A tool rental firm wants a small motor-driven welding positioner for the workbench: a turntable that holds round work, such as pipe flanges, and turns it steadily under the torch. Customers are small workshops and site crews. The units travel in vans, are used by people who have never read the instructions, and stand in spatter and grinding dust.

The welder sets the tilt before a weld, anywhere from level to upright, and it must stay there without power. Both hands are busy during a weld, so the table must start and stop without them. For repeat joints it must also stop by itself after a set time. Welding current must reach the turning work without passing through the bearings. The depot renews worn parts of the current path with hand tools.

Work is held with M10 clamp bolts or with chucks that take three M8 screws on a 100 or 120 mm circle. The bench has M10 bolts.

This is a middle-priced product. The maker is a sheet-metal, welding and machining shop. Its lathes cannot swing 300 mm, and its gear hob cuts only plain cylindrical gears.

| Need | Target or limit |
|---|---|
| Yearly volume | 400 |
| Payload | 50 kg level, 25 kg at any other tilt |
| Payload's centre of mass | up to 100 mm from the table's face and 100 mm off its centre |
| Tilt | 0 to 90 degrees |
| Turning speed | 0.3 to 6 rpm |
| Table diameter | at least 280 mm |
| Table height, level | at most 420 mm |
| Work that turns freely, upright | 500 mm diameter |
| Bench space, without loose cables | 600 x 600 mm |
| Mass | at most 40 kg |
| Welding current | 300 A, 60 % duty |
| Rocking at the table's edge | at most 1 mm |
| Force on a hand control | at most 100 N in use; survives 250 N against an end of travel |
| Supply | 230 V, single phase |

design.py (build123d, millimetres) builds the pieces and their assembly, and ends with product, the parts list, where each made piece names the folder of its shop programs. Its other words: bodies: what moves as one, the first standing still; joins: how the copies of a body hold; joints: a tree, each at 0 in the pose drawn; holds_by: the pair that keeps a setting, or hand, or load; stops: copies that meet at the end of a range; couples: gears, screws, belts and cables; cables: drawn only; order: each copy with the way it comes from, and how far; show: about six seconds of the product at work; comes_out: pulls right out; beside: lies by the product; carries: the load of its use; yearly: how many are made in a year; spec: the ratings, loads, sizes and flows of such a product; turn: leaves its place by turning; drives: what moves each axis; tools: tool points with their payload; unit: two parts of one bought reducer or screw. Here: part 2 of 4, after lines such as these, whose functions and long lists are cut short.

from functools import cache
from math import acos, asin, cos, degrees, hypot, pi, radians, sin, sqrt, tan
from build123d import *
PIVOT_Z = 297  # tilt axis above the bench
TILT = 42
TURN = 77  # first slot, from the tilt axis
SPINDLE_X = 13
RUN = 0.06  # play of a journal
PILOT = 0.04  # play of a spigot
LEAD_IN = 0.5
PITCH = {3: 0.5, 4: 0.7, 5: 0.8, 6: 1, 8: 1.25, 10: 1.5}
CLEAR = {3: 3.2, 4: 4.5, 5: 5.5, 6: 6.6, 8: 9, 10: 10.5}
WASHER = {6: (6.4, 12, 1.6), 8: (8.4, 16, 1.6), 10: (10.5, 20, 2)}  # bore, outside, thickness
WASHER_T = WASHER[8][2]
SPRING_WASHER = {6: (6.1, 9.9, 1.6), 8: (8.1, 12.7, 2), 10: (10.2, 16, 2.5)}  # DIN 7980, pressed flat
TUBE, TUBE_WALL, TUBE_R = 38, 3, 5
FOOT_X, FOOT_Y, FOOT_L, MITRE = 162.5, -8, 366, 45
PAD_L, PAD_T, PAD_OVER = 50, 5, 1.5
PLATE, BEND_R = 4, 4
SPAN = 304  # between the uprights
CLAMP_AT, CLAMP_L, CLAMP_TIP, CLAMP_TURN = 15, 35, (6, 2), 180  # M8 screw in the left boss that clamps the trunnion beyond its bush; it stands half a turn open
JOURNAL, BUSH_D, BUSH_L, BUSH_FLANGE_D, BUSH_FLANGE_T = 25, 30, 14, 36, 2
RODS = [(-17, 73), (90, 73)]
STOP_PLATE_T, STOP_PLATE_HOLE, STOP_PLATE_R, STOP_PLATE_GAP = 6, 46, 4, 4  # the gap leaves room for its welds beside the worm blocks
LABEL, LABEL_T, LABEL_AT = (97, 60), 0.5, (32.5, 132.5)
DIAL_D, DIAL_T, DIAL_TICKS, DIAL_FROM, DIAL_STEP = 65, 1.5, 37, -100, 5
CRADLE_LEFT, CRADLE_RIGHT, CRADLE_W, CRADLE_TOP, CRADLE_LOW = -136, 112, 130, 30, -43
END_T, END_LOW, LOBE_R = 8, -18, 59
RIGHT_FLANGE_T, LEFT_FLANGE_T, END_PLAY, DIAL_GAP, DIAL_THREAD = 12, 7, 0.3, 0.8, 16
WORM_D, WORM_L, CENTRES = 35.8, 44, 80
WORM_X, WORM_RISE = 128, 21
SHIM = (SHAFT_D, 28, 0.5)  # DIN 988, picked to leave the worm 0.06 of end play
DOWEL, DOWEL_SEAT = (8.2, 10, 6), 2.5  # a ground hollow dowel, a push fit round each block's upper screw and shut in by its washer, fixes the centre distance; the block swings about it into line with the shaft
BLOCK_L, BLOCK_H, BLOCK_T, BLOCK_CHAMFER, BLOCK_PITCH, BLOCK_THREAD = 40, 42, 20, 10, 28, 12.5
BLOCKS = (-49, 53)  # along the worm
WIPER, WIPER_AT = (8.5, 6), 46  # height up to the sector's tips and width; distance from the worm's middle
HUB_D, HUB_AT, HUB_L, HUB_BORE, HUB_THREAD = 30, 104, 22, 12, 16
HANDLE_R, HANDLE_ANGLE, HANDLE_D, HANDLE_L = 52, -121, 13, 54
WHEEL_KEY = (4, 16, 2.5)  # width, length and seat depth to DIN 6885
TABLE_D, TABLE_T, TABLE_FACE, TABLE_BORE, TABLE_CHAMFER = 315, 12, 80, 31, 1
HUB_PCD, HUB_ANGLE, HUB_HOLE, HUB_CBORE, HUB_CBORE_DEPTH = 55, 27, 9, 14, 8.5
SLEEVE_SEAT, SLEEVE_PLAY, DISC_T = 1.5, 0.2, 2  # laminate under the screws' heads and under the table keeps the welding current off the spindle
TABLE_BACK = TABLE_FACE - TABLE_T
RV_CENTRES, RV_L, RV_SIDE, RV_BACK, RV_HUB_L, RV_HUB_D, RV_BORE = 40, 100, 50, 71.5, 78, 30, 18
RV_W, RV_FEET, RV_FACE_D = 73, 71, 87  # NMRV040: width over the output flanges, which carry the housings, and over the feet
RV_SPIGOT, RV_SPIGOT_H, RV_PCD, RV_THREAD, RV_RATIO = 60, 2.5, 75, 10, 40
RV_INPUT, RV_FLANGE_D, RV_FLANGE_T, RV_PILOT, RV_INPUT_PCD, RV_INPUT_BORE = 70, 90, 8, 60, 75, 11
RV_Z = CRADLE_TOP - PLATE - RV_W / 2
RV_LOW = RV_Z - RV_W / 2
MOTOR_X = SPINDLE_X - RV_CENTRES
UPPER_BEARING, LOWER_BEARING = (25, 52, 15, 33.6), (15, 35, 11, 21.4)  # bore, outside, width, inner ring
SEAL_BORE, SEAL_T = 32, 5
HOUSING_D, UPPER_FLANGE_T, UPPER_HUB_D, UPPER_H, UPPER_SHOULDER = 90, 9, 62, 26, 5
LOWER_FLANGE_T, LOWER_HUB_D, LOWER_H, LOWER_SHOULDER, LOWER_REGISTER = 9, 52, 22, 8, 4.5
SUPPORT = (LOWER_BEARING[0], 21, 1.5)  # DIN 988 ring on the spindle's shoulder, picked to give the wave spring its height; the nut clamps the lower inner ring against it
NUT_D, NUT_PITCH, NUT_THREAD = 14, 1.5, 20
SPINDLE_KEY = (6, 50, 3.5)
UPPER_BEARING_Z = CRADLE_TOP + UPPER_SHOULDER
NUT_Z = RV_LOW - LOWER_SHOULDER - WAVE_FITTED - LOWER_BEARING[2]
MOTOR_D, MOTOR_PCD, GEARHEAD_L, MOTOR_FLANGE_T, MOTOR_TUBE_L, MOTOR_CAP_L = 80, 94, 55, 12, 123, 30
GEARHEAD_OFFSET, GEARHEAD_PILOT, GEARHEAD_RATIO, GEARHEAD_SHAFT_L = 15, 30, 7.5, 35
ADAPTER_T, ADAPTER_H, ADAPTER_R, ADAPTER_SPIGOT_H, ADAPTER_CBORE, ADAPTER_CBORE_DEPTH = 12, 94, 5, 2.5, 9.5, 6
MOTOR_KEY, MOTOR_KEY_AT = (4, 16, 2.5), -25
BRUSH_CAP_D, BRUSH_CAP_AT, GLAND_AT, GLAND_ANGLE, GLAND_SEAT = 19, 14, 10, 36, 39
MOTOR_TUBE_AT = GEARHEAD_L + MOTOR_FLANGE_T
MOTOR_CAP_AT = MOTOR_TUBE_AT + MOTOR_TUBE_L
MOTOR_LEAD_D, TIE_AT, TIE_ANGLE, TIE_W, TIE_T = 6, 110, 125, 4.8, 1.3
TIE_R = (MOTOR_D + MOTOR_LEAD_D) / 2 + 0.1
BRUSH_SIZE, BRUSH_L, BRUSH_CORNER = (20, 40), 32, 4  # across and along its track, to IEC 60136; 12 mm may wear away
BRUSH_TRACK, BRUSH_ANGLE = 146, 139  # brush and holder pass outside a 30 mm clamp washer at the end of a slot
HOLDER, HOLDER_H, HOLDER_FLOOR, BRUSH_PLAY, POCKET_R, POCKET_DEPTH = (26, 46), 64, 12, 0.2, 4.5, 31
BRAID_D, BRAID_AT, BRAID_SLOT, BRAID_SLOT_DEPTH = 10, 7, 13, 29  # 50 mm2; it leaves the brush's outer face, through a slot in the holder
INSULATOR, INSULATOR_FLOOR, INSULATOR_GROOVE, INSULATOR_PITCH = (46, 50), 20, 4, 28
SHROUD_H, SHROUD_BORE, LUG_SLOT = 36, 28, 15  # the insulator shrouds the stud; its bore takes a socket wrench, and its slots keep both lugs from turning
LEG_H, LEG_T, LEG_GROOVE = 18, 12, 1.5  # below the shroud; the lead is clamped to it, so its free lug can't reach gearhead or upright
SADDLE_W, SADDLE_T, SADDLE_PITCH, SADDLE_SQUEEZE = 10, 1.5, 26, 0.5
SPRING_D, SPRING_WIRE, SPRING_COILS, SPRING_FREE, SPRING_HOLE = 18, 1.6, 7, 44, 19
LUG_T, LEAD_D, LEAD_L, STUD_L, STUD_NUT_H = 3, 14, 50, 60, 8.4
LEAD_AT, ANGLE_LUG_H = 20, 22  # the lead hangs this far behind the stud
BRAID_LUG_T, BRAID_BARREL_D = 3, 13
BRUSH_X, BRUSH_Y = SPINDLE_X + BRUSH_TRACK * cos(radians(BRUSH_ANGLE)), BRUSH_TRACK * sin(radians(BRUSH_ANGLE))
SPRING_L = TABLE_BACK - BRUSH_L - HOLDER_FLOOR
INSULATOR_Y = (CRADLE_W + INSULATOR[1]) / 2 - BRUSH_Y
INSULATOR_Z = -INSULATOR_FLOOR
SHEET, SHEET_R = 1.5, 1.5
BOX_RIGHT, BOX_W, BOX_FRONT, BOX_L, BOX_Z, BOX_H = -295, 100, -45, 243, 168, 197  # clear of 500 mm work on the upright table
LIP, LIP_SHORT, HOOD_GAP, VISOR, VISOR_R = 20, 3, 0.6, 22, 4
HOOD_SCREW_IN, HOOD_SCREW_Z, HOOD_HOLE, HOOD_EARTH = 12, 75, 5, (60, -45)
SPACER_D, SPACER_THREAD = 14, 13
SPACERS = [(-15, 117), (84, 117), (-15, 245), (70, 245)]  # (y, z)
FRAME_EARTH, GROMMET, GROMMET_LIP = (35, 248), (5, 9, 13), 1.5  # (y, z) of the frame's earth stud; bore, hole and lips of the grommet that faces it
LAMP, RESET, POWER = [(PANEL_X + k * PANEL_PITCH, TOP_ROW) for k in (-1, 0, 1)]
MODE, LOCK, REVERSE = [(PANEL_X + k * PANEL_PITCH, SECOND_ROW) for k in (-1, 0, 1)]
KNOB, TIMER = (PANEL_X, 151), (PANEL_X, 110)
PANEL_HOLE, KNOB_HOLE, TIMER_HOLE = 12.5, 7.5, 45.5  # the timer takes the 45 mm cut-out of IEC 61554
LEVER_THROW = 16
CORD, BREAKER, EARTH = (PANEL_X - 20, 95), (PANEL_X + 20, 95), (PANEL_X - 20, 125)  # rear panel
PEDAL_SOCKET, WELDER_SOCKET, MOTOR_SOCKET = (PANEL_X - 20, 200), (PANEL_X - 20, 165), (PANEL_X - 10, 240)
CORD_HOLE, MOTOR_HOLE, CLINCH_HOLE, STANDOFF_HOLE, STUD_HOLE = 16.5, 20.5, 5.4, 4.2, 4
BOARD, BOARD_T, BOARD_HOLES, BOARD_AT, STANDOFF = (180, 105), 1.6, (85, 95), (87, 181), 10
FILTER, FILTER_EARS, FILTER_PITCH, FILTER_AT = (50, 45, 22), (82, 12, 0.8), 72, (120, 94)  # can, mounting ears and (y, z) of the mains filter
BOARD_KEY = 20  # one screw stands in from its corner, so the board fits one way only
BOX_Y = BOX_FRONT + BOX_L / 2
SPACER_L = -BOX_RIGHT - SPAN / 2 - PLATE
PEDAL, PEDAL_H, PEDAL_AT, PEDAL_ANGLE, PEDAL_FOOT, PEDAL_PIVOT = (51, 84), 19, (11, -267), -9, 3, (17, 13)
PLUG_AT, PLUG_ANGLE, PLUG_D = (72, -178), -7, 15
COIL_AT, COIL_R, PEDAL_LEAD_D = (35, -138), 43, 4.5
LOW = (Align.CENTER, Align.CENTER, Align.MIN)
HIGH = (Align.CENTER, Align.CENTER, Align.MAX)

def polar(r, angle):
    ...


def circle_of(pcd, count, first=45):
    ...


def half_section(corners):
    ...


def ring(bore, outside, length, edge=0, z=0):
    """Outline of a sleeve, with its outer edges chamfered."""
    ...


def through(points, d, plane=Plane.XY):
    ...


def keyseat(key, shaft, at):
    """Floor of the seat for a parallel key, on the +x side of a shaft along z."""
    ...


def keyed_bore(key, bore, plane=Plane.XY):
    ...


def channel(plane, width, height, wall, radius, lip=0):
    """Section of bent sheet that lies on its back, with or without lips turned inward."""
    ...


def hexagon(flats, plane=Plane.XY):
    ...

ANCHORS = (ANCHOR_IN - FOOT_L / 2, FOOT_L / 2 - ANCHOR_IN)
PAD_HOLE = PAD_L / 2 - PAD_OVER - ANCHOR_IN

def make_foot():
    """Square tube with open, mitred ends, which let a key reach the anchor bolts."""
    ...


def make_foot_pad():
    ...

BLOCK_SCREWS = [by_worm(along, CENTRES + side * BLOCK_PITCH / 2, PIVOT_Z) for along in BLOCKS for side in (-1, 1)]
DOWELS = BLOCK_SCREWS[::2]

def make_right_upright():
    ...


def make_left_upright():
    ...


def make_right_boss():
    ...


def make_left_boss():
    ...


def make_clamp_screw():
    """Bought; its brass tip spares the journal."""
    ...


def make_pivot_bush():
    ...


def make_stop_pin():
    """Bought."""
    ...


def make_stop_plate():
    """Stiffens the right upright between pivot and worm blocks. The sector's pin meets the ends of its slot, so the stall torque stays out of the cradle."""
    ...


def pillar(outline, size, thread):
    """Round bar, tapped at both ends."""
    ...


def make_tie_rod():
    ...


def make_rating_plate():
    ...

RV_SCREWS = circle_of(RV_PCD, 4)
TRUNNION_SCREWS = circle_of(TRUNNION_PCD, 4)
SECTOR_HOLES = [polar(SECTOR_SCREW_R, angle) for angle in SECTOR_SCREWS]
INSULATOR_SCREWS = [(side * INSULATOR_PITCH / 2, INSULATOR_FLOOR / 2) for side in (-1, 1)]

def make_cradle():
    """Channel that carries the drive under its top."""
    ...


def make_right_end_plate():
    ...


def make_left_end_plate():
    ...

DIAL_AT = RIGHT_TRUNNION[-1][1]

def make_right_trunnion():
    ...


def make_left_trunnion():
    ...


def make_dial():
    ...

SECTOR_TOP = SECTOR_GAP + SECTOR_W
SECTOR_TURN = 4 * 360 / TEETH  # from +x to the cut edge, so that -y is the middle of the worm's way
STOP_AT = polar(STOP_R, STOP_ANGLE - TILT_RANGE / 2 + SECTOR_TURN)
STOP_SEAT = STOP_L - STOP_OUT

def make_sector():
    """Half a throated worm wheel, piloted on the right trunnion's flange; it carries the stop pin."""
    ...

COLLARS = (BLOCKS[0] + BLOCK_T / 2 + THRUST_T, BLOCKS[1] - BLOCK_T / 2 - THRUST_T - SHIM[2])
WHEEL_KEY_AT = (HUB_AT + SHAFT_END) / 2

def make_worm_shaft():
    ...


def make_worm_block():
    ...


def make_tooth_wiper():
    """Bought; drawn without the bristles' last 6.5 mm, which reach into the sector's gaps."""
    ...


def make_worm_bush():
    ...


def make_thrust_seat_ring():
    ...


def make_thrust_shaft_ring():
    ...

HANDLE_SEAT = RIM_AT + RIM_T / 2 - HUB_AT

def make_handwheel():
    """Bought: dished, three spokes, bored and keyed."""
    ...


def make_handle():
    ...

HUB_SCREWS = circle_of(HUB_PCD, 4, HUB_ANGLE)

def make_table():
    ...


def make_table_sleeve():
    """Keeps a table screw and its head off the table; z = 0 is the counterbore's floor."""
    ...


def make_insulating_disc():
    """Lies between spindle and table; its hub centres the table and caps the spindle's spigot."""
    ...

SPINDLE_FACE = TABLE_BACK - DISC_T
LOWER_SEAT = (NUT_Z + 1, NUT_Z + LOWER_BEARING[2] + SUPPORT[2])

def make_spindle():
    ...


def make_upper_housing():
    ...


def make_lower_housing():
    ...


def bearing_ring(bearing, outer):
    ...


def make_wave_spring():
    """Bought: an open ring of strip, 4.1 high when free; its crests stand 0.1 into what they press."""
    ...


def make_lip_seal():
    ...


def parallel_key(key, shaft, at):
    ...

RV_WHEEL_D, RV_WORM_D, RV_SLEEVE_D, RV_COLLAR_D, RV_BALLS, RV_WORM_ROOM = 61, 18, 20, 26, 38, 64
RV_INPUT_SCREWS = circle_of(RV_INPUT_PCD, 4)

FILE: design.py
def make_reducer_case():
    """Bought; its origin is the middle of the hollow shaft."""
    inlet = Plane((-RV_CENTRES, RV_INPUT, 0), x_dir=(1, 0, 0), z_dir=(0, 1, 0))
    with BuildPart() as case:
        with BuildSketch():
            with Locations(((RV_SIDE - RV_BACK) / 2, 0)):
                RectangleRounded(RV_SIDE + RV_BACK, RV_L, 8)
        extrude(amount=RV_FEET / 2, both=True)
        with BuildSketch():  # waist between the mounting faces
            with Locations(((RV_SIDE - RV_BACK) / 2, 0)):
                Rectangle(RV_SIDE + RV_BACK, RV_L)
            Circle(RV_SIDE - 5, mode=Mode.SUBTRACT)
            with Locations((-RV_CENTRES, 0)):
                Rectangle(RV_BALLS + 12, RV_L, mode=Mode.SUBTRACT)
        extrude(amount=RV_FEET / 2 - 7, both=True, mode=Mode.SUBTRACT)
        Cylinder(RV_FACE_D / 2, RV_W)
        Cylinder((RV_SPIGOT - PILOT) / 2, RV_W + 2 * RV_SPIGOT_H)
        with Locations(inlet):
            Cylinder(RV_FLANGE_D / 2, RV_FLANGE_T, align=HIGH)
            Cylinder(RV_BALLS / 2 + 5, RV_INPUT - RV_L / 2, align=HIGH)
            Hole(RV_PILOT / 2, ADAPTER_SPIGOT_H + 0.5)
            Hole(RV_SLEEVE_D / 2, RV_INPUT + RV_L / 2 - 4)
            with Locations(*RV_INPUT_SCREWS):
                Hole(CLEAR[5] / 2, RV_FLANGE_T)
        Cylinder(RV_WHEEL_D / 2 + 2, RV_FEET - 26, mode=Mode.SUBTRACT)
        with Locations(inlet.offset(-RV_INPUT)):
            Cylinder(RV_BALLS / 2 - 3, RV_WORM_ROOM, mode=Mode.SUBTRACT)
        Hole(RV_HUB_D / 2)
        with Locations(*[(x, y, side * (RV_W - RV_THREAD) / 2) for x, y in RV_SCREWS for side in (-1, 1)]):
            Cylinder(3, RV_THREAD, mode=Mode.SUBTRACT)
    return case.part


def make_reducer_wheel():
    with BuildPart() as wheel:
        Cylinder((RV_HUB_D - RUN) / 2, RV_HUB_L)
        Cylinder(RV_HUB_D / 2 + 4, RV_FEET - 26.2)
        Cylinder(RV_WHEEL_D / 2, 18)
        extrude(keyed_bore(SPINDLE_KEY, RV_BORE), RV_HUB_L, both=True, mode=Mode.SUBTRACT)
    return wheel.part


def make_reducer_worm():
    """Along z, from the wheel's middle toward the motor."""
    sleeve, collar, end = RV_SLEEVE_D - RUN, RV_WORM_ROOM / 2 - 0.1, RV_INPUT - ADAPTER_SPIGOT_H - 1
    with BuildPart() as worm:
        revolve(half_section([
            (0, 4.2 - RV_L / 2), (sleeve, 4.2 - RV_L / 2), (sleeve, -collar), (RV_COLLAR_D, -collar), (RV_COLLAR_D, 4 - collar), (RV_WORM_D, 4 - collar),
            (RV_WORM_D, collar - 4), (RV_COLLAR_D, collar - 4), (RV_COLLAR_D, collar), (sleeve, collar), (sleeve, end), (0, end),
        ]), Axis.Z)
        extrude(keyed_bore(MOTOR_KEY, RV_INPUT_BORE, Plane.XY.offset(end)), -24, mode=Mode.SUBTRACT)
    return worm.part


MOTOR_SCREWS = circle_of(MOTOR_PCD, 4)
OUTPUT_AT = (0, -GEARHEAD_OFFSET)
ADAPTER_SCREWS = [(x, y - GEARHEAD_OFFSET) for x, y in RV_INPUT_SCREWS]
ADAPTER_Y = (MOTOR_D - ADAPTER_H) / 2


def make_motor_adapter():
    """Joins the gearhead's square face, at z = 0, to the reducer's B14 flange."""
    with BuildPart() as adapter:
        with BuildSketch():
            with Locations((0, ADAPTER_Y)):
                RectangleRounded(MOTOR_D, ADAPTER_H, ADAPTER_R)
        extrude(amount=-ADAPTER_T)
        with Locations((*OUTPUT_AT, -ADAPTER_T)):
            Cylinder((RV_PILOT - PILOT) / 2, ADAPTER_SPIGOT_H, align=HIGH)
        chamfer(adapter.edges().group_by(Axis.Z)[0], LEAD_IN)
        with Locations(OUTPUT_AT):
            Hole(GEARHEAD_PILOT / 2)
        chamfer(adapter.edges().filter_by(GeomType.CIRCLE).group_by(Axis.Z)[-1].sort_by(SortBy.RADIUS)[-1], LEAD_IN)
        with Locations(*ADAPTER_SCREWS):
            CounterBoreHole(CLEAR[5] / 2, ADAPTER_CBORE / 2, ADAPTER_CBORE_DEPTH)
        with Locations(*MOTOR_SCREWS):
            Hole(2.5)
    return adapter.part


ROTOR_SHAFT, ARMATURE_D, GEAR_ROOM = 10, 52, (8, 48)


def motor_square(z):
    with BuildSketch(Plane.XY.offset(z)) as square:
        RectangleRounded(MOTOR_D, MOTOR_D, 6)
        with Locations(*MOTOR_SCREWS):
            Circle(CLEAR[5] / 2, mode=Mode.SUBTRACT)
    return square.sketch


def make_gearhead():
    with BuildPart() as case:
        extrude(motor_square(0), GEARHEAD_L)
        with Locations(OUTPUT_AT):
            Cylinder((GEARHEAD_PILOT - PILOT) / 2, 4, align=HIGH)
            Hole(7.5, GEAR_ROOM[0])
        with Locations((0, 0, GEAR_ROOM[0])):
            Cylinder(MOTOR_D / 2 - 3, GEAR_ROOM[1] - GEAR_ROOM[0], align=LOW, mode=Mode.SUBTRACT)
            Cylinder(ROTOR_SHAFT, GEARHEAD_L, align=LOW, mode=Mode.SUBTRACT)
    return case.part


def make_gearhead_shaft():
    shaft, face = RV_INPUT_BORE - PILOT, GEAR_ROOM[0] + 0.1
    with BuildPart() as output:
        revolve(half_section([
            (0, -GEARHEAD_SHAFT_L), (shaft, -GEARHEAD_SHAFT_L, LEAD_IN), (shaft, -6), (18, -6), (18, -4.1),
            (15 - RUN, -4.1), (15 - RUN, face), (42, face), (42, 26), (0, 26),
        ]), Axis.Z)
        extrude(keyseat(MOTOR_KEY, RV_INPUT_BORE, MOTOR_KEY_AT), RV_INPUT_BORE, mode=Mode.SUBTRACT)
    return output.part


def make_motor_flange():
    with BuildPart() as flange:
        extrude(motor_square(GEARHEAD_L), MOTOR_FLANGE_T)
        Hole(ROTOR_SHAFT / 2)
    return flange.part


def make_motor_stator():
    """Steel tube with its ferrite magnets."""
    with BuildPart() as stator:
        revolve(half_section(ring(MOTOR_D - 8, MOTOR_D, MOTOR_TUBE_L, z=MOTOR_TUBE_AT)), Axis.Z)
        revolve(half_section(ring(ARMATURE_D + 1.5, MOTOR_D - 8, MOTOR_TUBE_L - 36, z=MOTOR_TUBE_AT + 18)), Axis.Z)
    return stator.part


def make_motor_rotor():
    """Pinion, shaft, armature and commutator."""
    shaft, stack, bars = ROTOR_SHAFT - RUN, MOTOR_TUBE_AT + 18, MOTOR_CAP_AT + 4
    end = MOTOR_CAP_AT + MOTOR_CAP_L - 2.2
    with BuildPart() as rotor:
        revolve(half_section([
            (0, 27), (8, 27), (8, GEARHEAD_L - 5), (shaft, GEARHEAD_L - 5), (shaft, MOTOR_TUBE_AT + 0.2), (16, MOTOR_TUBE_AT + 0.2), (16, stack - 12),
            (ARMATURE_D - 6, stack - 12, 5), (ARMATURE_D - 6, stack), (ARMATURE_D, stack), (ARMATURE_D, MOTOR_CAP_AT - 18), (ARMATURE_D - 6, MOTOR_CAP_AT - 18),
            (ARMATURE_D - 6, MOTOR_CAP_AT - 6, 5), (16, MOTOR_CAP_AT - 6), (16, bars), (28, bars), (28, bars + 17), (shaft, bars + 17), (shaft, end), (0, end),
        ]), Axis.Z)
    return rotor.part


BRUSH_CAPS = [Plane((0, side * MOTOR_D / 2, MOTOR_CAP_AT + BRUSH_CAP_AT), x_dir=(0, 0, 1), z_dir=(0, side, 0)) for side in (-1, 1)]
MOTOR_GLAND = Plane((*polar(GLAND_SEAT, GLAND_ANGLE), MOTOR_CAP_AT + GLAND_AT), x_dir=(0, 0, 1), z_dir=(*polar(1, GLAND_ANGLE), 0))


def make_motor_end_cap():
    top = MOTOR_CAP_AT + MOTOR_CAP_L
    with BuildPart() as cap:
        with Locations((0, 0, MOTOR_CAP_AT)):
            Cylinder(MOTOR_D / 2, MOTOR_CAP_L, align=LOW)
        fillet(cap.edges().sort_by(Axis.Z)[-1], 3)
        with Locations((0, 0, MOTOR_CAP_AT)):
            Hole(GLAND_SEAT - 8, MOTOR_CAP_L - 8.5)
            Hole(ROTOR_SHAFT / 2, MOTOR_CAP_L - 2)
        with BuildSketch(Plane.XY.offset(top)):  # pockets for the tie bolts' heads
            with PolarLocations(MOTOR_D / 2, 2):
                SlotOverall(24, 12)
        extrude(amount=-7, mode=Mode.SUBTRACT)
        with Locations((0, 0, top - 7)):
            with PolarLocations(MOTOR_D / 2 - 6, 2):
                Cylinder(3.5, 3, align=LOW)
        with Locations(*BRUSH_CAPS):
            Hole(BRUSH_CAP_D / 2, 12)
        with Locations(MOTOR_GLAND):
            Cylinder(9.5, 3, align=LOW, mode=Mode.SUBTRACT)
            Hole(6, 10)
    return cap.part


def make_motor_brush_cap():
    """Slotted cap, guide and carbon."""
    with BuildPart() as cap:
        revolve(half_section([(0, -25.8), (7, -25.8), (7, -12), (BRUSH_CAP_D, -12), (BRUSH_CAP_D, 0.8, LEAD_IN), (14, 0.8), (14, 0.2), (13, 0.2), (13, 0.8), (0, 0.8)]), Axis.Z)
        with Locations((0, 0, 0.8)):
            Box(10, 1.2, 2.4, rotation=(0, 0, -45), mode=Mode.SUBTRACT)
    return cap.part


def make_cable_tie():
    """Drawn round the motor's tube and its lead, which lies toward +x."""
    leave = degrees(acos((MOTOR_D - MOTOR_LEAD_D) / 2 / TIE_R))
    with BuildPart() as tie:
        for grow, mode in ((TIE_T, Mode.ADD), (0, Mode.SUBTRACT)):
            tube, cable = polar(MOTOR_D / 2 + grow, leave), polar(MOTOR_LEAD_D / 2 + grow, leave)
            with BuildSketch():
                with BuildLine():
                    big = ThreePointArc(tube, (-MOTOR_D / 2 - grow, 0), (tube[0], -tube[1]))
                    small = ThreePointArc((TIE_R + cable[0], cable[1]), (TIE_R + MOTOR_LEAD_D / 2 + grow, 0), (TIE_R + cable[0], -cable[1]))
                    for end in (0, 1):
                        Line(big @ end, small @ end)
                make_face()
            extrude(amount=TIE_W / 2, both=True, mode=mode)
        with Locations((0, -MOTOR_D / 2 - 3.3, 0)):
            Box(8, 6, 8)
    return tie.part


# ---------------------------------------------------------------- welding current return

POCKET = [size + BRUSH_PLAY for size in BRUSH_SIZE]
GROOVE_W = HOLDER[0] + BRUSH_PLAY
LEG_FACE = LEAD_AT + LEAD_D / 2 - LEG_GROOVE
SHROUD_Y = (INSULATOR_Y - INSULATOR[1] / 2, LEG_FACE + LEG_T)
SADDLE_Z = -SHROUD_H - LEG_H / 2
SADDLE_SCREWS = [(side * SADDLE_PITCH / 2, 0) for side in (-1, 1)]
LUG_SLOTS = [(90, LEAD_AT + (LEAD_D - LUG_SLOT) / 2), (BRUSH_ANGLE, INSULATOR[0])]  # direction and length, for the lead's lug and the braid's


def make_brush_holder():
    """Brass box on an M10 terminal stud; +x points away from the spindle."""
    with BuildPart() as holder:
        Box(*HOLDER, HOLDER_H, align=LOW)
        with BuildSketch(Plane.XY.offset(HOLDER_H)):
            RectangleRounded(*POCKET, POCKET_R)
        extrude(amount=-POCKET_DEPTH, mode=Mode.SUBTRACT)
        with Locations((HOLDER[0] / 2, 0, HOLDER_H)):
            Box(HOLDER[0], BRAID_SLOT, BRAID_SLOT_DEPTH, align=HIGH, mode=Mode.SUBTRACT)
        with Locations((0, 0, HOLDER_H)):
            CounterBoreHole(5, SPRING_HOLE / 2, HOLDER_H - HOLDER_FLOOR)
    return holder.part


def make_insulator():
    """Keeps the welding current out of the cradle and the bearings; its groove sets the holder square to the track."""
    with BuildPart() as block:
        with Locations((0, INSULATOR_Y)):
            Box(*INSULATOR, INSULATOR_FLOOR + INSULATOR_GROOVE, align=LOW)
        with Locations((0, 0, INSULATOR_FLOOR)):
            Box(GROOVE_W, 2 * INSULATOR[1], INSULATOR_GROOVE, rotation=(0, 0, BRUSH_ANGLE), align=LOW, mode=Mode.SUBTRACT)
        for front_y, depth in ((SHROUD_Y[0], SHROUD_H), (LEG_FACE, SHROUD_H + LEG_H)):
            with Locations((0, front_y)):
                Box(INSULATOR[0], SHROUD_Y[1] - front_y, depth, align=(Align.CENTER, Align.MIN, Align.MAX))
        with BuildSketch():
            Circle(SHROUD_BORE / 2)
            for angle, length in LUG_SLOTS:
                with Locations(polar(length / 2, angle)):
                    SlotCenterToCenter(length, LUG_SLOT, rotation=angle)
        extrude(amount=-SHROUD_H - LEG_H, mode=Mode.SUBTRACT)
        Hole(CLEAR[10] / 2)
        extrude(through(INSULATOR_SCREWS, CLEAR[6], Plane.XZ), INSULATOR[1], both=True, mode=Mode.SUBTRACT)
        extrude(through([(x, SADDLE_Z) for x, _ in SADDLE_SCREWS], 4, Plane.XZ), -SHROUD_Y[1], mode=Mode.SUBTRACT)
    return block.part


def make_terminal_stud():
    with BuildPart() as stud:
        revolve(half_section([(0, -STUD_L), (10, -STUD_L, 0.6), (10, 0), (0, 0)]), Axis.Z)
    return stud.part


def make_brush_spring():
    with BuildPart() as spring:
        revolve(half_section(ring(SPRING_D - 2 * SPRING_WIRE, SPRING_D, SPRING_L)), Axis.Z)
    return spring.part


def make_brush():
    with BuildPart() as brush:
        Box(*BRUSH_SIZE, BRUSH_L, align=LOW)
        chamfer(brush.edges().filter_by(Axis.Z), BRUSH_CORNER)
    return brush.part


LUG_BARREL, LEAD_CORE, CRIMP_L = (15, 33), 10, 15


def lug(palm, barrel, core, axis):
    """Tubular lug for M10; the cable leaves along +x, at the height of the axis."""
    with BuildPart() as body:
        with BuildSketch():
            Circle(10)
            Rectangle(LUG_BARREL[0] + 1, barrel - 1, align=(Align.MIN, Align.CENTER))
            Circle(CLEAR[10] / 2, mode=Mode.SUBTRACT)
        extrude(amount=palm)
        with Locations(Plane((LUG_BARREL[0], 0, axis), z_dir=(1, 0, 0))):
            Cylinder(barrel / 2, LUG_BARREL[1] - LUG_BARREL[0], align=LOW)
        with Locations(Plane((LUG_BARREL[1], 0, axis), z_dir=(1, 0, 0))):
            Hole(core / 2, CRIMP_L)
    return body.part


def make_lug():
    return lug(LUG_T, LEAD_D + 1, LEAD_CORE, LEAD_D / 2)


def make_braid_lug():
    return lug(BRAID_LUG_T, BRAID_BARREL_D, BRAID_D, BRAID_BARREL_D / 2)


def make_angle_lug():
    """Its barrel stands square to the palm."""
    with BuildPart() as body:
        with Locations((LEAD_AT, 0, 0)):
            Cylinder(LEAD_D / 2, ANGLE_LUG_H, align=LOW)
        with BuildSketch():
            Circle(10)
            Rectangle(LEAD_AT, LEAD_D - 1, align=(Align.MIN, Align.CENTER))
            Circle(CLEAR[10] / 2, mode=Mode.SUBTRACT)
        extrude(amount=LUG_T)
        with Locations((LEAD_AT, 0, ANGLE_LUG_H)):
            Hole(LEAD_CORE / 2, CRIMP_L)
    return body.part


def make_return_lead():
    """Short welding cable between the two lugs."""
    with BuildPart() as lead:
        Cylinder(LEAD_D / 2, LEAD_L, align=LOW)
        with Locations((0, 0, LEAD_L / 2)):
            Cylinder(LEAD_CORE / 2, LEAD_L + 2 * (CRIMP_L - 1))
    return lead.part


def make_saddle():
    """Bought; its feet stand off the leg when its bow meets the lead, so the screws squeeze the sheath."""
    rise = LEAD_D - LEG_GROOVE - SADDLE_SQUEEZE
    with BuildPart() as saddle:
        with BuildSketch():
            SlotCenterToCenter(SADDLE_PITCH, SADDLE_W)
            with Locations(*SADDLE_SCREWS):
                Circle(CLEAR[4] / 2, mode=Mode.SUBTRACT)
        extrude(amount=SADDLE_T)
        for grow, mode in ((SADDLE_T, Mode.ADD), (0, Mode.SUBTRACT)):
            with BuildSketch(Plane.XZ):
                SlotOverall(2 * (rise + grow), LEAD_D + 2 * grow, rotation=90)
                split(bisect_by=Plane.XZ, keep=Keep.BOTTOM)
            extrude(amount=SADDLE_W / 2, both=True, mode=mode)
    return saddle.part


# ---------------------------------------------------------------- control box

CHASSIS_DEPTH = BOX_W - SHEET
HOOD_H = BOX_H + 2 * (SHEET + HOOD_GAP)
HOOD_SCREWS = [(a * (BOX_L / 2 - HOOD_SCREW_IN), b * HOOD_SCREW_Z) for a in (-1, 1) for b in (-1, 1)]
BOARD_SCREWS = [(a * BOARD_HOLES[0] + BOARD_KEY * (a == b == -1), b * BOARD_HOLES[1] / 2) for a in (-1, 0, 1) for b in (-1, 1)]
FILTER_STUDS = [(FILTER_AT[0] + side * FILTER_PITCH / 2, FILTER_AT[1]) for side in (-1, 1)]
WALL_HOLES = [((BOX_Y - y, z - BOX_Z), d) for (y, z), d in [(at, CLEAR[6]) for at in SPACERS] + [(FRAME_EARTH, GROMMET[1])] + [(at, STUD_HOLE) for at in FILTER_STUDS]]
WALL_HOLES += [((BOX_Y - BOARD_AT[0] + a, BOARD_AT[1] - BOX_Z + b), STANDOFF_HOLE) for a, b in BOARD_SCREWS]
FRONT_HOLES = [(at, PANEL_HOLE) for at in (LAMP, RESET, POWER, MODE, LOCK, REVERSE)] + [(KNOB, KNOB_HOLE)]
REAR_HOLES = [(at, PANEL_HOLE) for at in (BREAKER, PEDAL_SOCKET, WELDER_SOCKET)] + [(CORD, CORD_HOLE), (MOTOR_SOCKET, MOTOR_HOLE), (EARTH, STUD_HOLE)]


def on_panel(at):
    """A place on the front or rear panel, as height and depth in the chassis."""
    return at[1] - BOX_Z, BOX_RIGHT - at[0]


def make_box_chassis():
    """Right wall, at z = 0, with the front panel at +x, the rear panel at -x and a lip on each for the hood."""
    with BuildPart() as chassis:
        extrude(channel(Plane.XZ, BOX_L, CHASSIS_DEPTH, SHEET, SHEET_R, LIP), BOX_H / 2, both=True)
        with Locations(*[(0, side * BOX_H / 2, CHASSIS_DEPTH - SHEET - SHEET_R) for side in (-1, 1)]):
            Box(BOX_L, 2 * LIP_SHORT, LIP, align=LOW, mode=Mode.SUBTRACT)
        for at, d in WALL_HOLES:
            extrude(through([at], d), SHEET, mode=Mode.SUBTRACT)
        extrude(through(HOOD_SCREWS, CLINCH_HOLE, Plane.XY.offset(CHASSIS_DEPTH)), -SHEET, mode=Mode.SUBTRACT)
        for side, holes in ((1, FRONT_HOLES), (-1, REAR_HOLES)):
            with BuildSketch(Plane.YZ.offset(side * BOX_L / 2)):
                for at, d in holes:
                    with Locations(on_panel(at)):
                        Circle(d / 2)
                if side > 0:
                    with Locations(on_panel(TIMER)):
                        Rectangle(TIMER_HOLE, TIMER_HOLE)
            extrude(amount=-side * SHEET, mode=Mode.SUBTRACT)
    return chassis.part


HOOD_FLAT = HOOD_H / 2 - SHEET - SHEET_R
HOOD_FRONT = -BOX_L / 2 - 1


def make_box_hood():
    """Left wall, at z = 0, with top and floor; the top runs forward as a visor over the panel."""
    with BuildPart() as hood:
        extrude(channel(Plane.YZ, HOOD_H, BOX_W, SHEET, SHEET_R), BOX_L, both=True)
        with BuildSketch():
            Polygon(
                (BOX_L / 2, -HOOD_H), (BOX_L / 2, HOOD_H), (HOOD_FRONT - VISOR, HOOD_H), (HOOD_FRONT - VISOR, HOOD_FLAT),
                (HOOD_FRONT, -HOOD_FLAT), (HOOD_FRONT, -HOOD_H), align=None,
            )
        extrude(amount=BOX_W, mode=Mode.INTERSECT)
        fillet(hood.edges().filter_by(Axis.Y).group_by(Axis.Z)[-1].sort_by(Axis.X)[0], VISOR_R)
        extrude(through(HOOD_SCREWS, HOOD_HOLE), SHEET, mode=Mode.SUBTRACT)
        extrude(through([HOOD_EARTH], STUD_HOLE), SHEET, mode=Mode.SUBTRACT)
    return hood.part


BOX_SPACER = ring(0, SPACER_D, SPACER_L, LEAD_IN)


def make_box_spacer():
    return pillar(BOX_SPACER, 6, SPACER_THREAD)


def make_grommet():
    """Bought."""
    bore, hole, lips = GROMMET
    with BuildPart() as grommet:
        revolve(half_section(ring(bore, lips, SHEET + 2 * GROMMET_LIP, 0.6, -GROMMET_LIP)), Axis.Z)
        revolve(half_section(ring(hole, lips, SHEET)), Axis.Z, mode=Mode.SUBTRACT)
    return grommet.part


def make_speed_board():
    with BuildPart() as board:
        with BuildSketch():
            Rectangle(*BOARD)
            with Locations(*BOARD_SCREWS):
                Circle(CLEAR[3] / 2, mode=Mode.SUBTRACT)
        extrude(amount=BOARD_T)
    return board.part


# Panel parts are bought. Each has the panel's outer face at z = 0 and its terminals below.
TOGGLE_BUSH, TOGGLE_TAGS, BUTTON_TAGS, POT_TAGS, TIMER_TAGS, SOCKET_TAGS, BREAKER_TAGS = 10, -32, -26, -17, -92, -18, -38
LEVER_PIVOT, LEVER_L, PANEL_NUT_H = 6, 19, 2.5


def tags(points, root, tip):
    with Locations(*[(x, y, tip) for x, y in points]):
        Box(2.8, 0.8, root - tip, align=LOW)


def toggle(throw):
    with BuildPart() as switch:
        with Locations((0, 0, -SHEET)):
            Cylinder(8, 2, align=HIGH)
            Cylinder(6, SHEET + TOGGLE_BUSH, align=LOW)
        with Locations((0, 0, TOGGLE_BUSH)):
            Hole(4, 3)
        with Locations(Location((0, 0, LEVER_PIVOT), (-throw, 0, 0))):
            Cone(1.8, 2.6, LEVER_L - 1, align=LOW)
            with Locations((0, 0, LEVER_L - 1.5)):
                Sphere(2.7)
    return switch.part


def make_switch_body():
    with BuildPart() as body:
        with Locations((0, 0, -SHEET - 2)):
            Box(18, 28, 22, align=HIGH)
        tags([(x, y) for x in (-5, 5) for y in (-9, 0, 9)], -25, TOGGLE_TAGS)
    return body.part


def make_button_body():
    with BuildPart() as body:
        revolve(half_section([(0, -20), (10.5, -20), (10.5, -11), (12, -11), (12, 0), (17.5, 0), (17.5, 2), (15, 6), (0, 6)]), Axis.Z)
        tags([(0, -3), (0, 3)], -20, BUTTON_TAGS)
    return body.part


def make_button_cap():
    with BuildPart() as cap:
        with Locations((0, 0, 6)):
            Cylinder(5.8, 5, align=LOW)
        fillet(cap.edges().sort_by(Axis.Z)[-1], 1.2)
    return cap.part


POT_SHAFT, KNOB_AT, KNOB_L = 17, 4, 19


def make_potentiometer():
    with BuildPart() as pot:
        revolve(half_section([(0, -13), (23, -13, 1), (23, -SHEET), (7, -SHEET), (7, 6), (6, 6), (6, POT_SHAFT, LEAD_IN), (0, POT_SHAFT)]), Axis.Z)
        tags([(x, 7) for x in (-5, 0, 5)], -13, POT_TAGS)
    return pot.part


def make_knob():
    top = KNOB_AT + KNOB_L
    with BuildPart() as knob:
        revolve(half_section([(7.5, KNOB_AT), (28, KNOB_AT), (28, KNOB_AT + 3), (25, KNOB_AT + 5), (23, top, 1), (0, top), (0, POT_SHAFT), (6, POT_SHAFT), (6, 7), (7.5, 7)]), Axis.Z)
        with Locations((0, 0, KNOB_AT + 5)):
            with PolarLocations(16.5, 7, 90 + 180 / 7):
                Cylinder(6, KNOB_L, align=LOW, mode=Mode.SUBTRACT)
        with Locations((0, 0, top)):
            Hole(8.2, 1)
        with BuildSketch(Plane.YZ):  # pointer groove
            Polygon((8.2, top), (8.2, top - 0.4), (10.8, top - 0.4), (12.1, KNOB_AT + 5), (13.6, KNOB_AT + 3), (15, KNOB_AT + 3), (15, top), align=None)
        extrude(amount=0.4, both=True, mode=Mode.SUBTRACT)
    return knob.part


def make_knob_inlay():
    with BuildPart() as inlay:
        with Locations((0, 0, KNOB_AT + KNOB_L - 1)):
            Cylinder(8.2, 1.2, align=LOW)
    return inlay.part


TIMER_FACE, TIMER_BEZEL, TIMER_BODY = 48, 8, 44.8
DIGITS, DIGIT_PITCH, DIGIT, SEGMENT = 4, 8, (4.6, 9.6), (0.9, 0.2)  # width and height; width and depth
TIMER_PINS = [(x, y) for y in (12, -12) for x in (-15, -5, 5, 15)]


def make_timer():
    with BuildPart() as timer:
        with BuildSketch():
            RectangleRounded(TIMER_FACE, TIMER_FACE, 1.5)
        extrude(amount=TIMER_BEZEL)
        Box(TIMER_BODY, TIMER_BODY, -TIMER_TAGS - 6, align=HIGH)
        tags(TIMER_PINS, TIMER_TAGS + 6, TIMER_TAGS)
        with Locations((0, 13, TIMER_BEZEL)):
            Box(34, 14, 1, align=HIGH, mode=Mode.SUBTRACT)
    return timer.part


def make_timer_setter():
    """Five thumbwheels, each between two keys."""
    with BuildPart() as setter:
        with Locations((0, -8, TIMER_BEZEL)):
            Box(40, 22, 1.5, align=LOW)
            with GridLocations(7, 15, 5, 2):
                Box(3.5, 3, 3, align=LOW)
        with Locations((0, -8, TIMER_BEZEL + 1.5)):
            with GridLocations(7, 0, 5, 1):
                Box(3.5, 5, 1, mode=Mode.SUBTRACT)
    return setter.part


def make_timer_display():
    """Four digits of seven segments."""
    (width, height), (stroke, depth) = DIGIT, SEGMENT
    with BuildPart() as display:
        with Locations((0, 13, TIMER_BEZEL)):
            Box(34, 14, 1, align=HIGH)
            with GridLocations(DIGIT_PITCH, 0, DIGITS, 1):
                with GridLocations(0, height / 2, 1, 3):
                    Box(width - stroke, stroke, depth, align=HIGH, mode=Mode.SUBTRACT)
                with GridLocations(width, height / 2, 2, 2):
                    Box(stroke, height / 2 - 1.5 * stroke, depth, align=HIGH, mode=Mode.SUBTRACT)
    return display.part


def make_timer_cover():
    with BuildPart() as cover:
        with BuildSketch():
            RectangleRounded(TIMER_FACE + 6, TIMER_FACE + 3, 3)
        extrude(amount=TIMER_BEZEL + 6)
        fillet(cover.edges().group_by(Axis.Z)[-1], 1.5)
        with BuildSketch():
            RectangleRounded(TIMER_FACE, TIMER_FACE, 1.5)
        extrude(amount=TIMER_BEZEL + 4.5, mode=Mode.SUBTRACT)
        with Locations(*[(TIMER_FACE / 2 + 2.5, side * 19, TIMER_BEZEL + 2) for side in (-1, 1)]):  # hinge knuckles
            Cylinder(1.8, 5, rotation=(90, 0, 0))
        with Locations((-TIMER_FACE / 2 - 3, 0, TIMER_BEZEL + 2)):  # catch
            Box(2, 12, 3)
        with BuildSketch(Plane.XY.offset(TIMER_BEZEL - 1)):  # seam between frame and lid
            RectangleRounded(TIMER_FACE + 6, TIMER_FACE + 3, 3)
            RectangleRounded(TIMER_FACE + 5.2, TIMER_FACE + 2.2, 2.6, mode=Mode.SUBTRACT)
        extrude(amount=0.4, mode=Mode.SUBTRACT)
    return cover.part


def make_timer_clip():
    with BuildPart() as clip:
        with BuildSketch(Plane.XY.offset(-SHEET)):
            RectangleRounded(TIMER_BODY + 8, TIMER_BODY + 8, 2)
            Rectangle(TIMER_BODY, TIMER_BODY, mode=Mode.SUBTRACT)
        extrude(amount=-10)
    return clip.part


def make_breaker():
    with BuildPart() as breaker:
        revolve(half_section([(0, -SHEET), (12, -SHEET), (12, 8), (7, 8), (7, 13, 1), (0, 13)]), Axis.Z)
        with Locations((0, 0, -SHEET)):
            Box(15, 28, 29, align=HIGH)
        tags([(0, -8), (0, 8)], -30, BREAKER_TAGS)
    return breaker.part


FILTER_TAGS, FILTER_PINS = -30, {"L": (14, 12), "E": (14, 0), "N": (14, -12), "L out": (-14, 12), "N out": (-14, -12)}
FILTER_WALL, FILTER_RIM = FILTER_EARS[2], 3


def make_filter_core():
    """Chokes and capacitors in their potting, which carries the tags."""
    with BuildPart() as core:
        with BuildSketch(Plane.XY.offset(-FILTER_WALL)):
            RectangleRounded(FILTER[0] - 2 * FILTER_WALL, FILTER[1] - 2 * FILTER_WALL, 2)
        extrude(amount=2 * FILTER_WALL - FILTER[2])
        with BuildSketch(Plane.XY.offset(-FILTER[2])):
            RectangleRounded(FILTER[0] - 2 * FILTER_RIM, FILTER[1] - 2 * FILTER_RIM, 2)
        extrude(amount=FILTER_WALL)
        tags(FILTER_PINS.values(), -FILTER[2], FILTER_TAGS)
    return core.part


def make_mains_filter(core):
    """Can with two ears, which lie on the wall's inner face at z = 0."""
    with BuildPart() as can:
        with BuildSketch():
            RectangleRounded(*FILTER[:2], 3)
        extrude(amount=-FILTER[2])
        with BuildSketch():
            SlotOverall(*FILTER_EARS[:2])
            with GridLocations(FILTER_PITCH, 0, 2, 1):
                Circle(CLEAR[4] / 2, mode=Mode.SUBTRACT)
        extrude(amount=-FILTER_WALL)
        add(core, mode=Mode.SUBTRACT)
    return can.part


def socket_rib(d):
    """Rolled into the shell; it keeps the insert."""
    return half_section(ring(d - 4, d - 2, 1.5, z=-7))


def socket(d):
    with BuildPart() as shell:
        revolve(half_section([(d - 2.5, -12), (d, -12), (d, 0), (d + 3, 0), (d + 3, 1.5), (d, 1.5), (d, 7), (d - 2.5, 7)]), Axis.Z)
        revolve(socket_rib(d), Axis.Z)
    return shell.part


def contacts(pins, face, male):
    """Pins that stand out of a face, or their holes; a third one is the earth, which makes first and breaks last."""
    with Locations(face):
        for at, length in zip(pins, (4, 4, 6.5)):
            with Locations(at):
                if male:
                    Cylinder(0.6, length, align=LOW)
                else:
                    Cylinder(0.7, length, align=HIGH, mode=Mode.SUBTRACT)


def socket_insert(d, pins, male):
    with BuildPart() as insert:
        Cylinder((d - 2.5) / 2, 13, align=HIGH)
        revolve(socket_rib(d), Axis.Z, mode=Mode.SUBTRACT)
        tags(pins, -13, SOCKET_TAGS)
        contacts(pins, Plane.XY, male)
    return insert.part


TWO_PINS, THREE_PINS = [(0, -2), (0, 2)], [(-4, 2.5), (4, 2.5), (0, -4.5)]
PLUG_L = 30


def plug(d, cable):
    """Screw-lock plug for a socket of that thread: coupling ring, barrel and cable clamp, from z = 2."""
    with BuildPart() as shell:
        revolve(half_section([
            (d, 2), (d + 3, 2, LEAD_IN), (d + 3, 9, LEAD_IN), (d + 0.5, 9), (d + 0.5, 17), (d - 1, 17.5), (d - 1, 24), (d - 3, 25), (d - 3, PLUG_L + 2),
            (0, PLUG_L + 2), (0, 7), (d, 7),
        ]), Axis.Z)
        revolve(half_section(ring(d, d + 1, 0.4, z=13)), Axis.Z, mode=Mode.SUBTRACT)
        with Locations((0, 0, 2)):  # knurl
            with PolarLocations((d + 3) / 2, 24):
                Box(0.5, 0.5, 7, rotation=(0, 0, 45), align=LOW, mode=Mode.SUBTRACT)
        with Locations((0, 0, PLUG_L - 1)):
            Box(d + 2, 4, 5)
            with Locations(*[Location((side * (d - 2) / 2, -2, 0), (90, 0, 0)) for side in (-1, 1)]):  # clamp screws
                Cylinder(1.8, 1.6, align=LOW)
                with Locations((0, 0, 1.6)):
                    Box(0.6, 3.6, 1.2, mode=Mode.SUBTRACT)
        Hole(cable / 2)
    return shell.part


def plug_insert(d, nose, pins, male):
    with BuildPart() as insert:
        with Locations((0, 0, 7)):
            Cylinder((d - 2.7) / 2, nose, align=HIGH)
        contacts([(-x, y) for x, y in pins], Plane((0, 0, 7 - nose), x_dir=(-1, 0, 0), z_dir=(0, 0, -1)), male)
    return insert.part


def gland(thread, flats, height, cable):
    """Hexagon, threaded neck, and a domed cap nut with a narrow hexagon at its mouth."""
    neck, cap = flats - 3.5, flats - 1
    with BuildPart() as body:
        revolve(half_section([(0, -8), (thread, -8), (thread, 0), (neck, 0), (neck, 8.5), (cap, 8.5), (cap, height), (0, height)]), Axis.Z)
        fillet(body.edges().sort_by(Axis.Z)[-1], 3)
        extrude(hexagon(flats), 3.5)
        extrude(hexagon(flats, Plane.XY.offset(8.5)), 4)
        for z in (4.5, 6, 7.5):
            revolve(half_section([(neck, z - 0.5), (neck - 1.2, z), (neck, z + 0.5)]), Axis.Z, mode=Mode.SUBTRACT)
        Hole(cable / 2)
    return body.part


def make_mains_plug():
    """CEE 7/7, with its cord at z = 0 and two 4.8 mm pins 19 mm apart."""
    with BuildPart() as body:
        revolve(half_section([(0, 0), (11, 0), (14, 18), (36, 32), (36, 50, 1), (0, 50)]), Axis.Z)
        with Locations((-9.5, 0, 50), (9.5, 0, 50)):
            Cylinder(2.4, 19, align=LOW)
    return body.part


# ---------------------------------------------------------------- pedal

PEDAL_SKIRT, PEDAL_WALL, PEDAL_LEAD_Z = 10, 1.2, 8
PEDAL_PIN = Plane((0, *PEDAL_PIVOT), z_dir=(1, 0, 0))


def make_pedal_base():
    width, length = PEDAL[0] - 4, PEDAL[1] - 6
    with BuildPart() as base:
        with BuildSketch(Plane.XY.offset(PEDAL_FOOT)):
            RectangleRounded(width, length, 2)
        extrude(amount=PEDAL_H - PEDAL_FOOT - 3.5)
        with GridLocations(width - 11, length - 14, 2, 2):
            Cylinder(5, PEDAL_FOOT, align=LOW)
        with Locations(PEDAL_PIN):
            Hole(1.5)
    return base.part


def make_pedal_treadle():
    with BuildPart() as treadle:
        with BuildSketch(Plane.XY.offset(PEDAL_H)):
            RectangleRounded(*PEDAL, 2)
        extrude(amount=-PEDAL_SKIRT)
        fillet(treadle.edges().group_by(Axis.Z)[-1], 0.8)
        with Locations((0, 0, PEDAL_H - PEDAL_WALL)):
            Box(PEDAL[0] - 2 * PEDAL_WALL, PEDAL[1] - 2 * PEDAL_WALL, PEDAL_SKIRT, align=HIGH, mode=Mode.SUBTRACT)
        with Locations((0, -14, PEDAL_H)):  # chequered tread
            Box(PEDAL[0] - 6, 46.4, 0.5, align=LOW)
            with GridLocations(4.6, 3.4, 10, 14):
                Box(3.6, 2.2, 1, align=LOW)
        with Locations(Plane((0, PEDAL[1] / 2, PEDAL_LEAD_Z), z_dir=(0, 1, 0))):
            Hole(PEDAL_LEAD_D / 2 + 1, 3)
        with Locations(PEDAL_PIN):
            Hole(1.5)
    return treadle.part

def make_pedal_pin():
    """An M3 screw with its washer and nut."""
    half, washer = PEDAL[0] / 2, (7, 0.5)
    with BuildPart() as pin:
        revolve(half_section([(0, -half - 1.6), (6, -half - 1.6, 1), (6, -half), (3, -half), (3, half + 3.5, LEAD_IN), (0, half + 3.5)]), Axis.Z)
        with Locations((0, 0, half)):
            Cylinder(washer[0] / 2, washer[1], align=LOW)
        extrude(hexagon(5.5, Plane.XY.offset(half + washer[1])), 1.8)
    return pin.part


# ---------------------------------------------------------------- standard parts

CAP_HEAD = {5: (8.5, 4), 6: (10, 5), 8: (13, 6)}  # head and key of ISO 4762
LOCK_NUT = {5: (8, 4.7, 6.2), 6: (10, 5.2, 7), 14: (21, 12.8, 17)}  # flats, hexagon and height of a nylon-insert nut
PAN_HEAD = {3: (5.6, 2.4), 4: (8, 3.1)}  # ISO 7045


@cache
def cap_screw(d, length):
    head, key = CAP_HEAD[d]
    with BuildPart() as screw:
        revolve(half_section([(0, -length), (d, -length, 0.6), (d, 0), (head, 0), (head, d, d / 10), (0, d)]), Axis.Z)
        extrude(hexagon(key, Plane.XY.offset(d)), -0.55 * d, mode=Mode.SUBTRACT)
    return screw.part


@cache
def pan_screw(d, length):
    head, height = PAN_HEAD[d]
    with BuildPart() as screw:
        revolve(half_section([(0, -length), (d, -length, 0.12 * d), (d, 0), (head, 0), (head, height, 0.45 * height), (0, height)]), Axis.Z)
        with Locations((0, 0, height)):
            for turn in (0, 90):
                Box(d, d / 5, height, rotation=(0, 0, turn), mode=Mode.SUBTRACT)
    return screw.part


@cache
def sleeve(bore, outside, length):
    with BuildPart() as body:
        revolve(half_section(ring(bore, outside, length)), Axis.Z)
    return body.part


@cache
def spring_washer(d):
    bore, outside, thick = SPRING_WASHER[d]
    with BuildPart() as washer:
        revolve(half_section(ring(bore, outside, thick)), Axis.Z)
        with Locations((-outside / 2, 0, thick / 2)):
            Box(outside, 0.6, 2 * thick, rotation=(25, 0, 0), mode=Mode.SUBTRACT)
    return washer.part


@cache
def nut(d, flats, height):
    with BuildPart() as body:
        extrude(hexagon(flats), height)
        revolve(half_section(ring(d, flats * 1.16, height, min(flats * 0.07, height / 4))), Axis.Z, mode=Mode.INTERSECT)
    return body.part


@cache
def lock_nut(d):
    flats, metal, height = LOCK_NUT[d]
    with BuildPart() as body:
        add(nut(d, flats, metal))
        revolve(half_section([(d, metal), (0.94 * flats, metal), (0.8 * flats, height), (d, height)]), Axis.Z)
    return body.part


def make_clinch_nut():
    with BuildPart() as body:
        revolve(half_section([(4, -0.9), (CLINCH_HOLE, -0.9), (CLINCH_HOLE, 0), (7.9, 0), (7.9, 2), (4, 2)]), Axis.Z)
    return body.part


# ---------------------------------------------------------------- places


def place(origin, z_dir, x_dir=None):
    return Plane(origin, x_dir=x_dir, z_dir=z_dir).location


def right(x, y=0, z=0):
    return place((x, y, z), (1, 0, 0), (0, 1, 0))


def left(x, y=0, z=0):
    return place((x, y, z), (-1, 0, 0), (0, -1, 0))


def front(at):
    return place((at[0], BOX_FRONT, at[1]), (0, -1, 0), (1, 0, 0))


def rear(at):
    return place((at[0], BOX_FRONT + BOX_L, at[1]), (0, 1, 0), (-1, 0, 0))


def up(z):
    return Pos(0, 0, z)


FLIP = Rot(180, 0, 0)
INSIDE = up(-SHEET) * FLIP
OUTER_X = SPAN / 2 + PLATE
CRADLE = Location((0, 0, PIVOT_Z), (TILT, 0, 0))
AXIS = CRADLE * Pos(SPINDLE_X, 0, 0)
TABLE = AXIS * Rot(0, 0, TURN)
RIGHT_END, LEFT_END = CRADLE * right(CRADLE_RIGHT), CRADLE * left(CRADLE_LEFT)
SECTOR = RIGHT_END * Rot(0, 0, -SECTOR_TURN)
WORM = Location((WORM_X, 0, PIVOT_Z), (WORM_RISE, 0, 0)) * up(-CENTRES) * Rot(-90, 0, 0)
INPUT = CRADLE * Pos(MOTOR_X, 0, RV_Z) * Rot(-90, 0, 0)
MOTOR = INPUT * Pos(0, GEARHEAD_OFFSET, RV_INPUT + ADAPTER_T)
OUTPUT = MOTOR * Pos(*OUTPUT_AT, 0)
LOWER = AXIS * up(RV_LOW) * FLIP
BRUSH = CRADLE * Pos(BRUSH_X, BRUSH_Y, 0)
POCKET_AT = BRUSH * Rot(0, 0, BRUSH_ANGLE)
STUD = BRUSH * up(INSULATOR_Z) * FLIP
PALMS = WASHER[10][2] + STUD_NUT_H + BRAID_LUG_T  # the two lugs lie back to back
LUG, BRAID_LUG = STUD * up(PALMS) * Rot(0, 0, -90), POCKET_AT * up(INSULATOR_Z - PALMS)
LEAD_TOP = LUG * Pos(LEAD_AT, 0, ANGLE_LUG_H)
SADDLE = BRUSH * place((0, LEG_FACE - SADDLE_SQUEEZE, INSULATOR_Z + SADDLE_Z), (0, -1, 0), (1, 0, 0))
THRUSTS = [WORM * up(BLOCKS[0] + BLOCK_T / 2), WORM * up(BLOCKS[1] - BLOCK_T / 2) * FLIP]
CLAMP = Pos(-OUTER_X - CLAMP_AT, 0, PIVOT_Z + (JOURNAL - RUN) / 2 + CLAMP_TURN / 360 * PITCH[8] + CLAMP_TIP[1] + CLAMP_L)
CHASSIS = left(BOX_RIGHT, BOX_Y, BOX_Z)
HOOD = right(BOX_RIGHT - BOX_W, BOX_Y, BOX_Z)
EARTH_STUDS = [rear(EARTH) * FLIP, HOOD * Pos(*HOOD_EARTH)]
FRAME_STUD = left(-SPAN / 2, *FRAME_EARTH)
PCB = left(BOX_RIGHT - STANDOFF, *BOARD_AT)
MAINS_FILTER = right(BOX_RIGHT - SHEET, *FILTER_AT)
TREADLE = Location((*PEDAL_AT, 0), (0, 0, PEDAL_ANGLE))
PEDAL_PLUG = place((*PLUG_AT, PLUG_D / 2), (*polar(-1, PLUG_ANGLE), 0), (0, 0, 1)) * up(-PLUG_L - 2)
MAINS_PLUG = place((-485, 300, 18), (-0.6, 0.8, 0), (0.8, 0.6, 0))

if __name__ == "__main__":
    foot, pad, bush, rod, spacer = make_foot(), make_foot_pad(), make_pivot_bush(), make_tie_rod(), make_box_spacer()
    block, worm_bush, brush_cap = make_worm_block(), make_worm_bush(), make_motor_brush_cap()
    seat_ring, shaft_ring = make_thrust_seat_ring(), make_thrust_shaft_ring()
    two_way, switch_body, button, cap, clinch = toggle(LEVER_THROW), make_switch_body(), make_button_body(), make_button_cap(), make_clinch_nut()
    signal_socket, signal_insert = socket(12), socket_insert(12, TWO_PINS, male=True)
    m8_seats = [right(OUTER_X, *at) for at in RODS + BLOCK_SCREWS] + [left(-OUTER_X, *at) for at in RODS]
    spacer_seats, box_seats = [right(-SPAN / 2, *at) for at in SPACERS], [left(BOX_RIGHT - SHEET, *at) for at in SPACERS]
    sector_seats = [RIGHT_END * Pos(*at, -END_T) * FLIP for at in SECTOR_HOLES]
    insulator_seats = [BRUSH * place((x, INSULATOR_Y + INSULATOR[1] / 2, INSULATOR_Z + z), (0, 1, 0)) for x, z in INSULATOR_SCREWS]
    earth_seats = [stud * up(SHEET) for stud in EARTH_STUDS] + [FRAME_STUD * up(PLATE)]
    filter_core = make_filter_core()
    table_sleeve, wiper = make_table_sleeve(), make_tooth_wiper()
    filter_seats = [left(BOX_RIGHT - SHEET - FILTER_EARS[2], *at) for at in FILTER_STUDS]
    dial_seat = RIGHT_END * up(DIAL_AT + DIAL_T)
    assembly = Compound(children=[
        *[Pos(side * FOOT_X, FOOT_Y, PAD_T + TUBE / 2) * foot for side in (1, -1)],  # Foot
        *[Pos(side * FOOT_X, FOOT_Y + y, 0) * Rot(0, 0, 180 * (y < 0)) * Pos(0, -PAD_HOLE, 0) * pad for side in (1, -1) for y in ANCHORS],  # Foot pad
        right(SPAN / 2) * make_right_upright(),  # Right upright-1
        left(-SPAN / 2) * make_left_upright(),  # Left upright-1
        right(OUTER_X, 0, PIVOT_Z) * make_right_boss(),  # Right boss-1
        left(-OUTER_X, 0, PIVOT_Z) * make_left_boss(),  # Left boss-1
        right(SPAN / 2, 0, PIVOT_Z) * bush,  # Pivot bush-1
        left(-SPAN / 2, 0, PIVOT_Z) * bush,  # Pivot bush-2
        CLAMP * make_clamp_screw(),  # Tilt clamp screw-1
        right(SPAN / 2 - STOP_PLATE_T, 0, PIVOT_Z) * make_stop_plate(),  # Stop plate-1
        *[right(-SPAN / 2, *at) * rod for at in RODS],  # Tie rod
        *[seat * sleeve(*WASHER[8]) for seat in m8_seats + sector_seats + [dial_seat]],  # Washer M8
        *[seat * up(WASHER_T) * spring_washer(8) for seat in m8_seats + [dial_seat]],  # Spring washer M8
        *[seat * up(WASHER_T + SPRING_WASHER[8][2]) * cap_screw(8, 18) for seat in m8_seats],  # Frame screw
        right(OUTER_X, *LABEL_AT) * make_rating_plate(),  # Rating plate-1
        CRADLE * make_cradle(),  # Cradle-1
        RIGHT_END * up(-END_T) * make_right_end_plate(),  # Right end plate-1
        CRADLE * right(CRADLE_LEFT) * make_left_end_plate(),  # Left end plate-1
        RIGHT_END * make_right_trunnion(),  # Right trunnion-1
        LEFT_END * make_left_trunnion(),  # Left trunnion-1
        *[RIGHT_END * Pos(*at, RIGHT_FLANGE_T) * cap_screw(6, 20) for at in TRUNNION_SCREWS],  # Right trunnion screw
        *[LEFT_END * Pos(*at, LEFT_FLANGE_T) * cap_screw(6, 14) for at in TRUNNION_SCREWS],  # Left trunnion screw
        SECTOR * make_sector(),  # Sector-1
        SECTOR * Pos(*STOP_AT, SECTOR_TOP - STOP_SEAT) * make_stop_pin(),  # Stop pin-1
        *[seat * up(WASHER_T) * cap_screw(8, 20) for seat in sector_seats],  # Sector screw
        RIGHT_END * up(DIAL_AT) * make_dial(),  # Dial-1
        dial_seat * up(WASHER_T + SPRING_WASHER[8][2]) * cap_screw(8, 16),  # Dial screw-1
        WORM * make_worm_shaft(),  # Worm shaft-1
        *[WORM * up(along) * block for along in BLOCKS],  # Worm block
        *[WORM * Pos(0, -BLOCK_H / 2, side * WIPER_AT) * wiper for side in (-1, 1)],  # Tooth wiper
        *[WORM * up(along - BLOCK_T / 2) * worm_bush for along in BLOCKS],  # Worm bush
        *[right(SPAN / 2 - DOWEL_SEAT, *at) * sleeve(*DOWEL) for at in DOWELS],  # Hollow dowel
        *[seat * seat_ring for seat in THRUSTS],  # Thrust seat ring
        *[seat * shaft_ring for seat in THRUSTS],  # Thrust shaft ring
        WORM * up(COLLARS[1]) * sleeve(*SHIM),  # Shim-1
        WORM * parallel_key(WHEEL_KEY, HUB_BORE, WHEEL_KEY_AT),  # Handwheel key-1
        WORM * up(HUB_AT) * make_handwheel(),  # Handwheel-1
        WORM * Pos(*polar(HANDLE_R, HANDLE_ANGLE), HUB_AT + HANDLE_SEAT) * make_handle(),  # Handle-1
        WORM * up(HUB_AT + HUB_L) * sleeve(5.3, 20, 1.5),  # Hub washer-1
        WORM * up(HUB_AT + HUB_L + 1.5) * cap_screw(5, 16),  # Hub screw-1
        TABLE * up(TABLE_BACK) * make_table(),  # Table-1
        TABLE * up(SPINDLE_FACE) * make_insulating_disc(),  # Insulating disc-1
        *[TABLE * Pos(*at, TABLE_FACE - HUB_CBORE_DEPTH) * table_sleeve for at in HUB_SCREWS],  # Table sleeve
        *[TABLE * Pos(*at, TABLE_FACE - HUB_CBORE_DEPTH + SLEEVE_SEAT) * cap_screw(6, 14) for at in HUB_SCREWS],  # Table screw
        TABLE * make_spindle(),  # Spindle-1
        TABLE * parallel_key(SPINDLE_KEY, RV_BORE, RV_Z),  # Spindle key-1
        TABLE * up(NUT_Z) * FLIP * lock_nut(NUT_D),  # Spindle nut-1
        AXIS * up(CRADLE_TOP) * make_upper_housing(),  # Upper housing-1
        AXIS * up(UPPER_BEARING_Z) * bearing_ring(UPPER_BEARING, True),  # Upper outer ring-1
        AXIS * up(UPPER_BEARING_Z) * bearing_ring(UPPER_BEARING, False),  # Upper inner ring-1
        AXIS * up(CRADLE_TOP + UPPER_H - SEAL_T) * make_lip_seal(),  # Lip seal-1
        *[AXIS * Pos(*at, CRADLE_TOP + UPPER_FLANGE_T) * cap_screw(6, 20) for at in RV_SCREWS],  # Upper housing screw
        LOWER * make_lower_housing(),  # Lower housing-1
        LOWER * up(LOWER_SHOULDER) * make_wave_spring(),  # Wave spring-1
        TABLE * up(LOWER_SEAT[1]) * FLIP * sleeve(*SUPPORT),  # Support ring-1
        AXIS * up(NUT_Z) * bearing_ring(LOWER_BEARING, True),  # Lower outer ring-1
        AXIS * up(NUT_Z) * bearing_ring(LOWER_BEARING, False),  # Lower inner ring-1
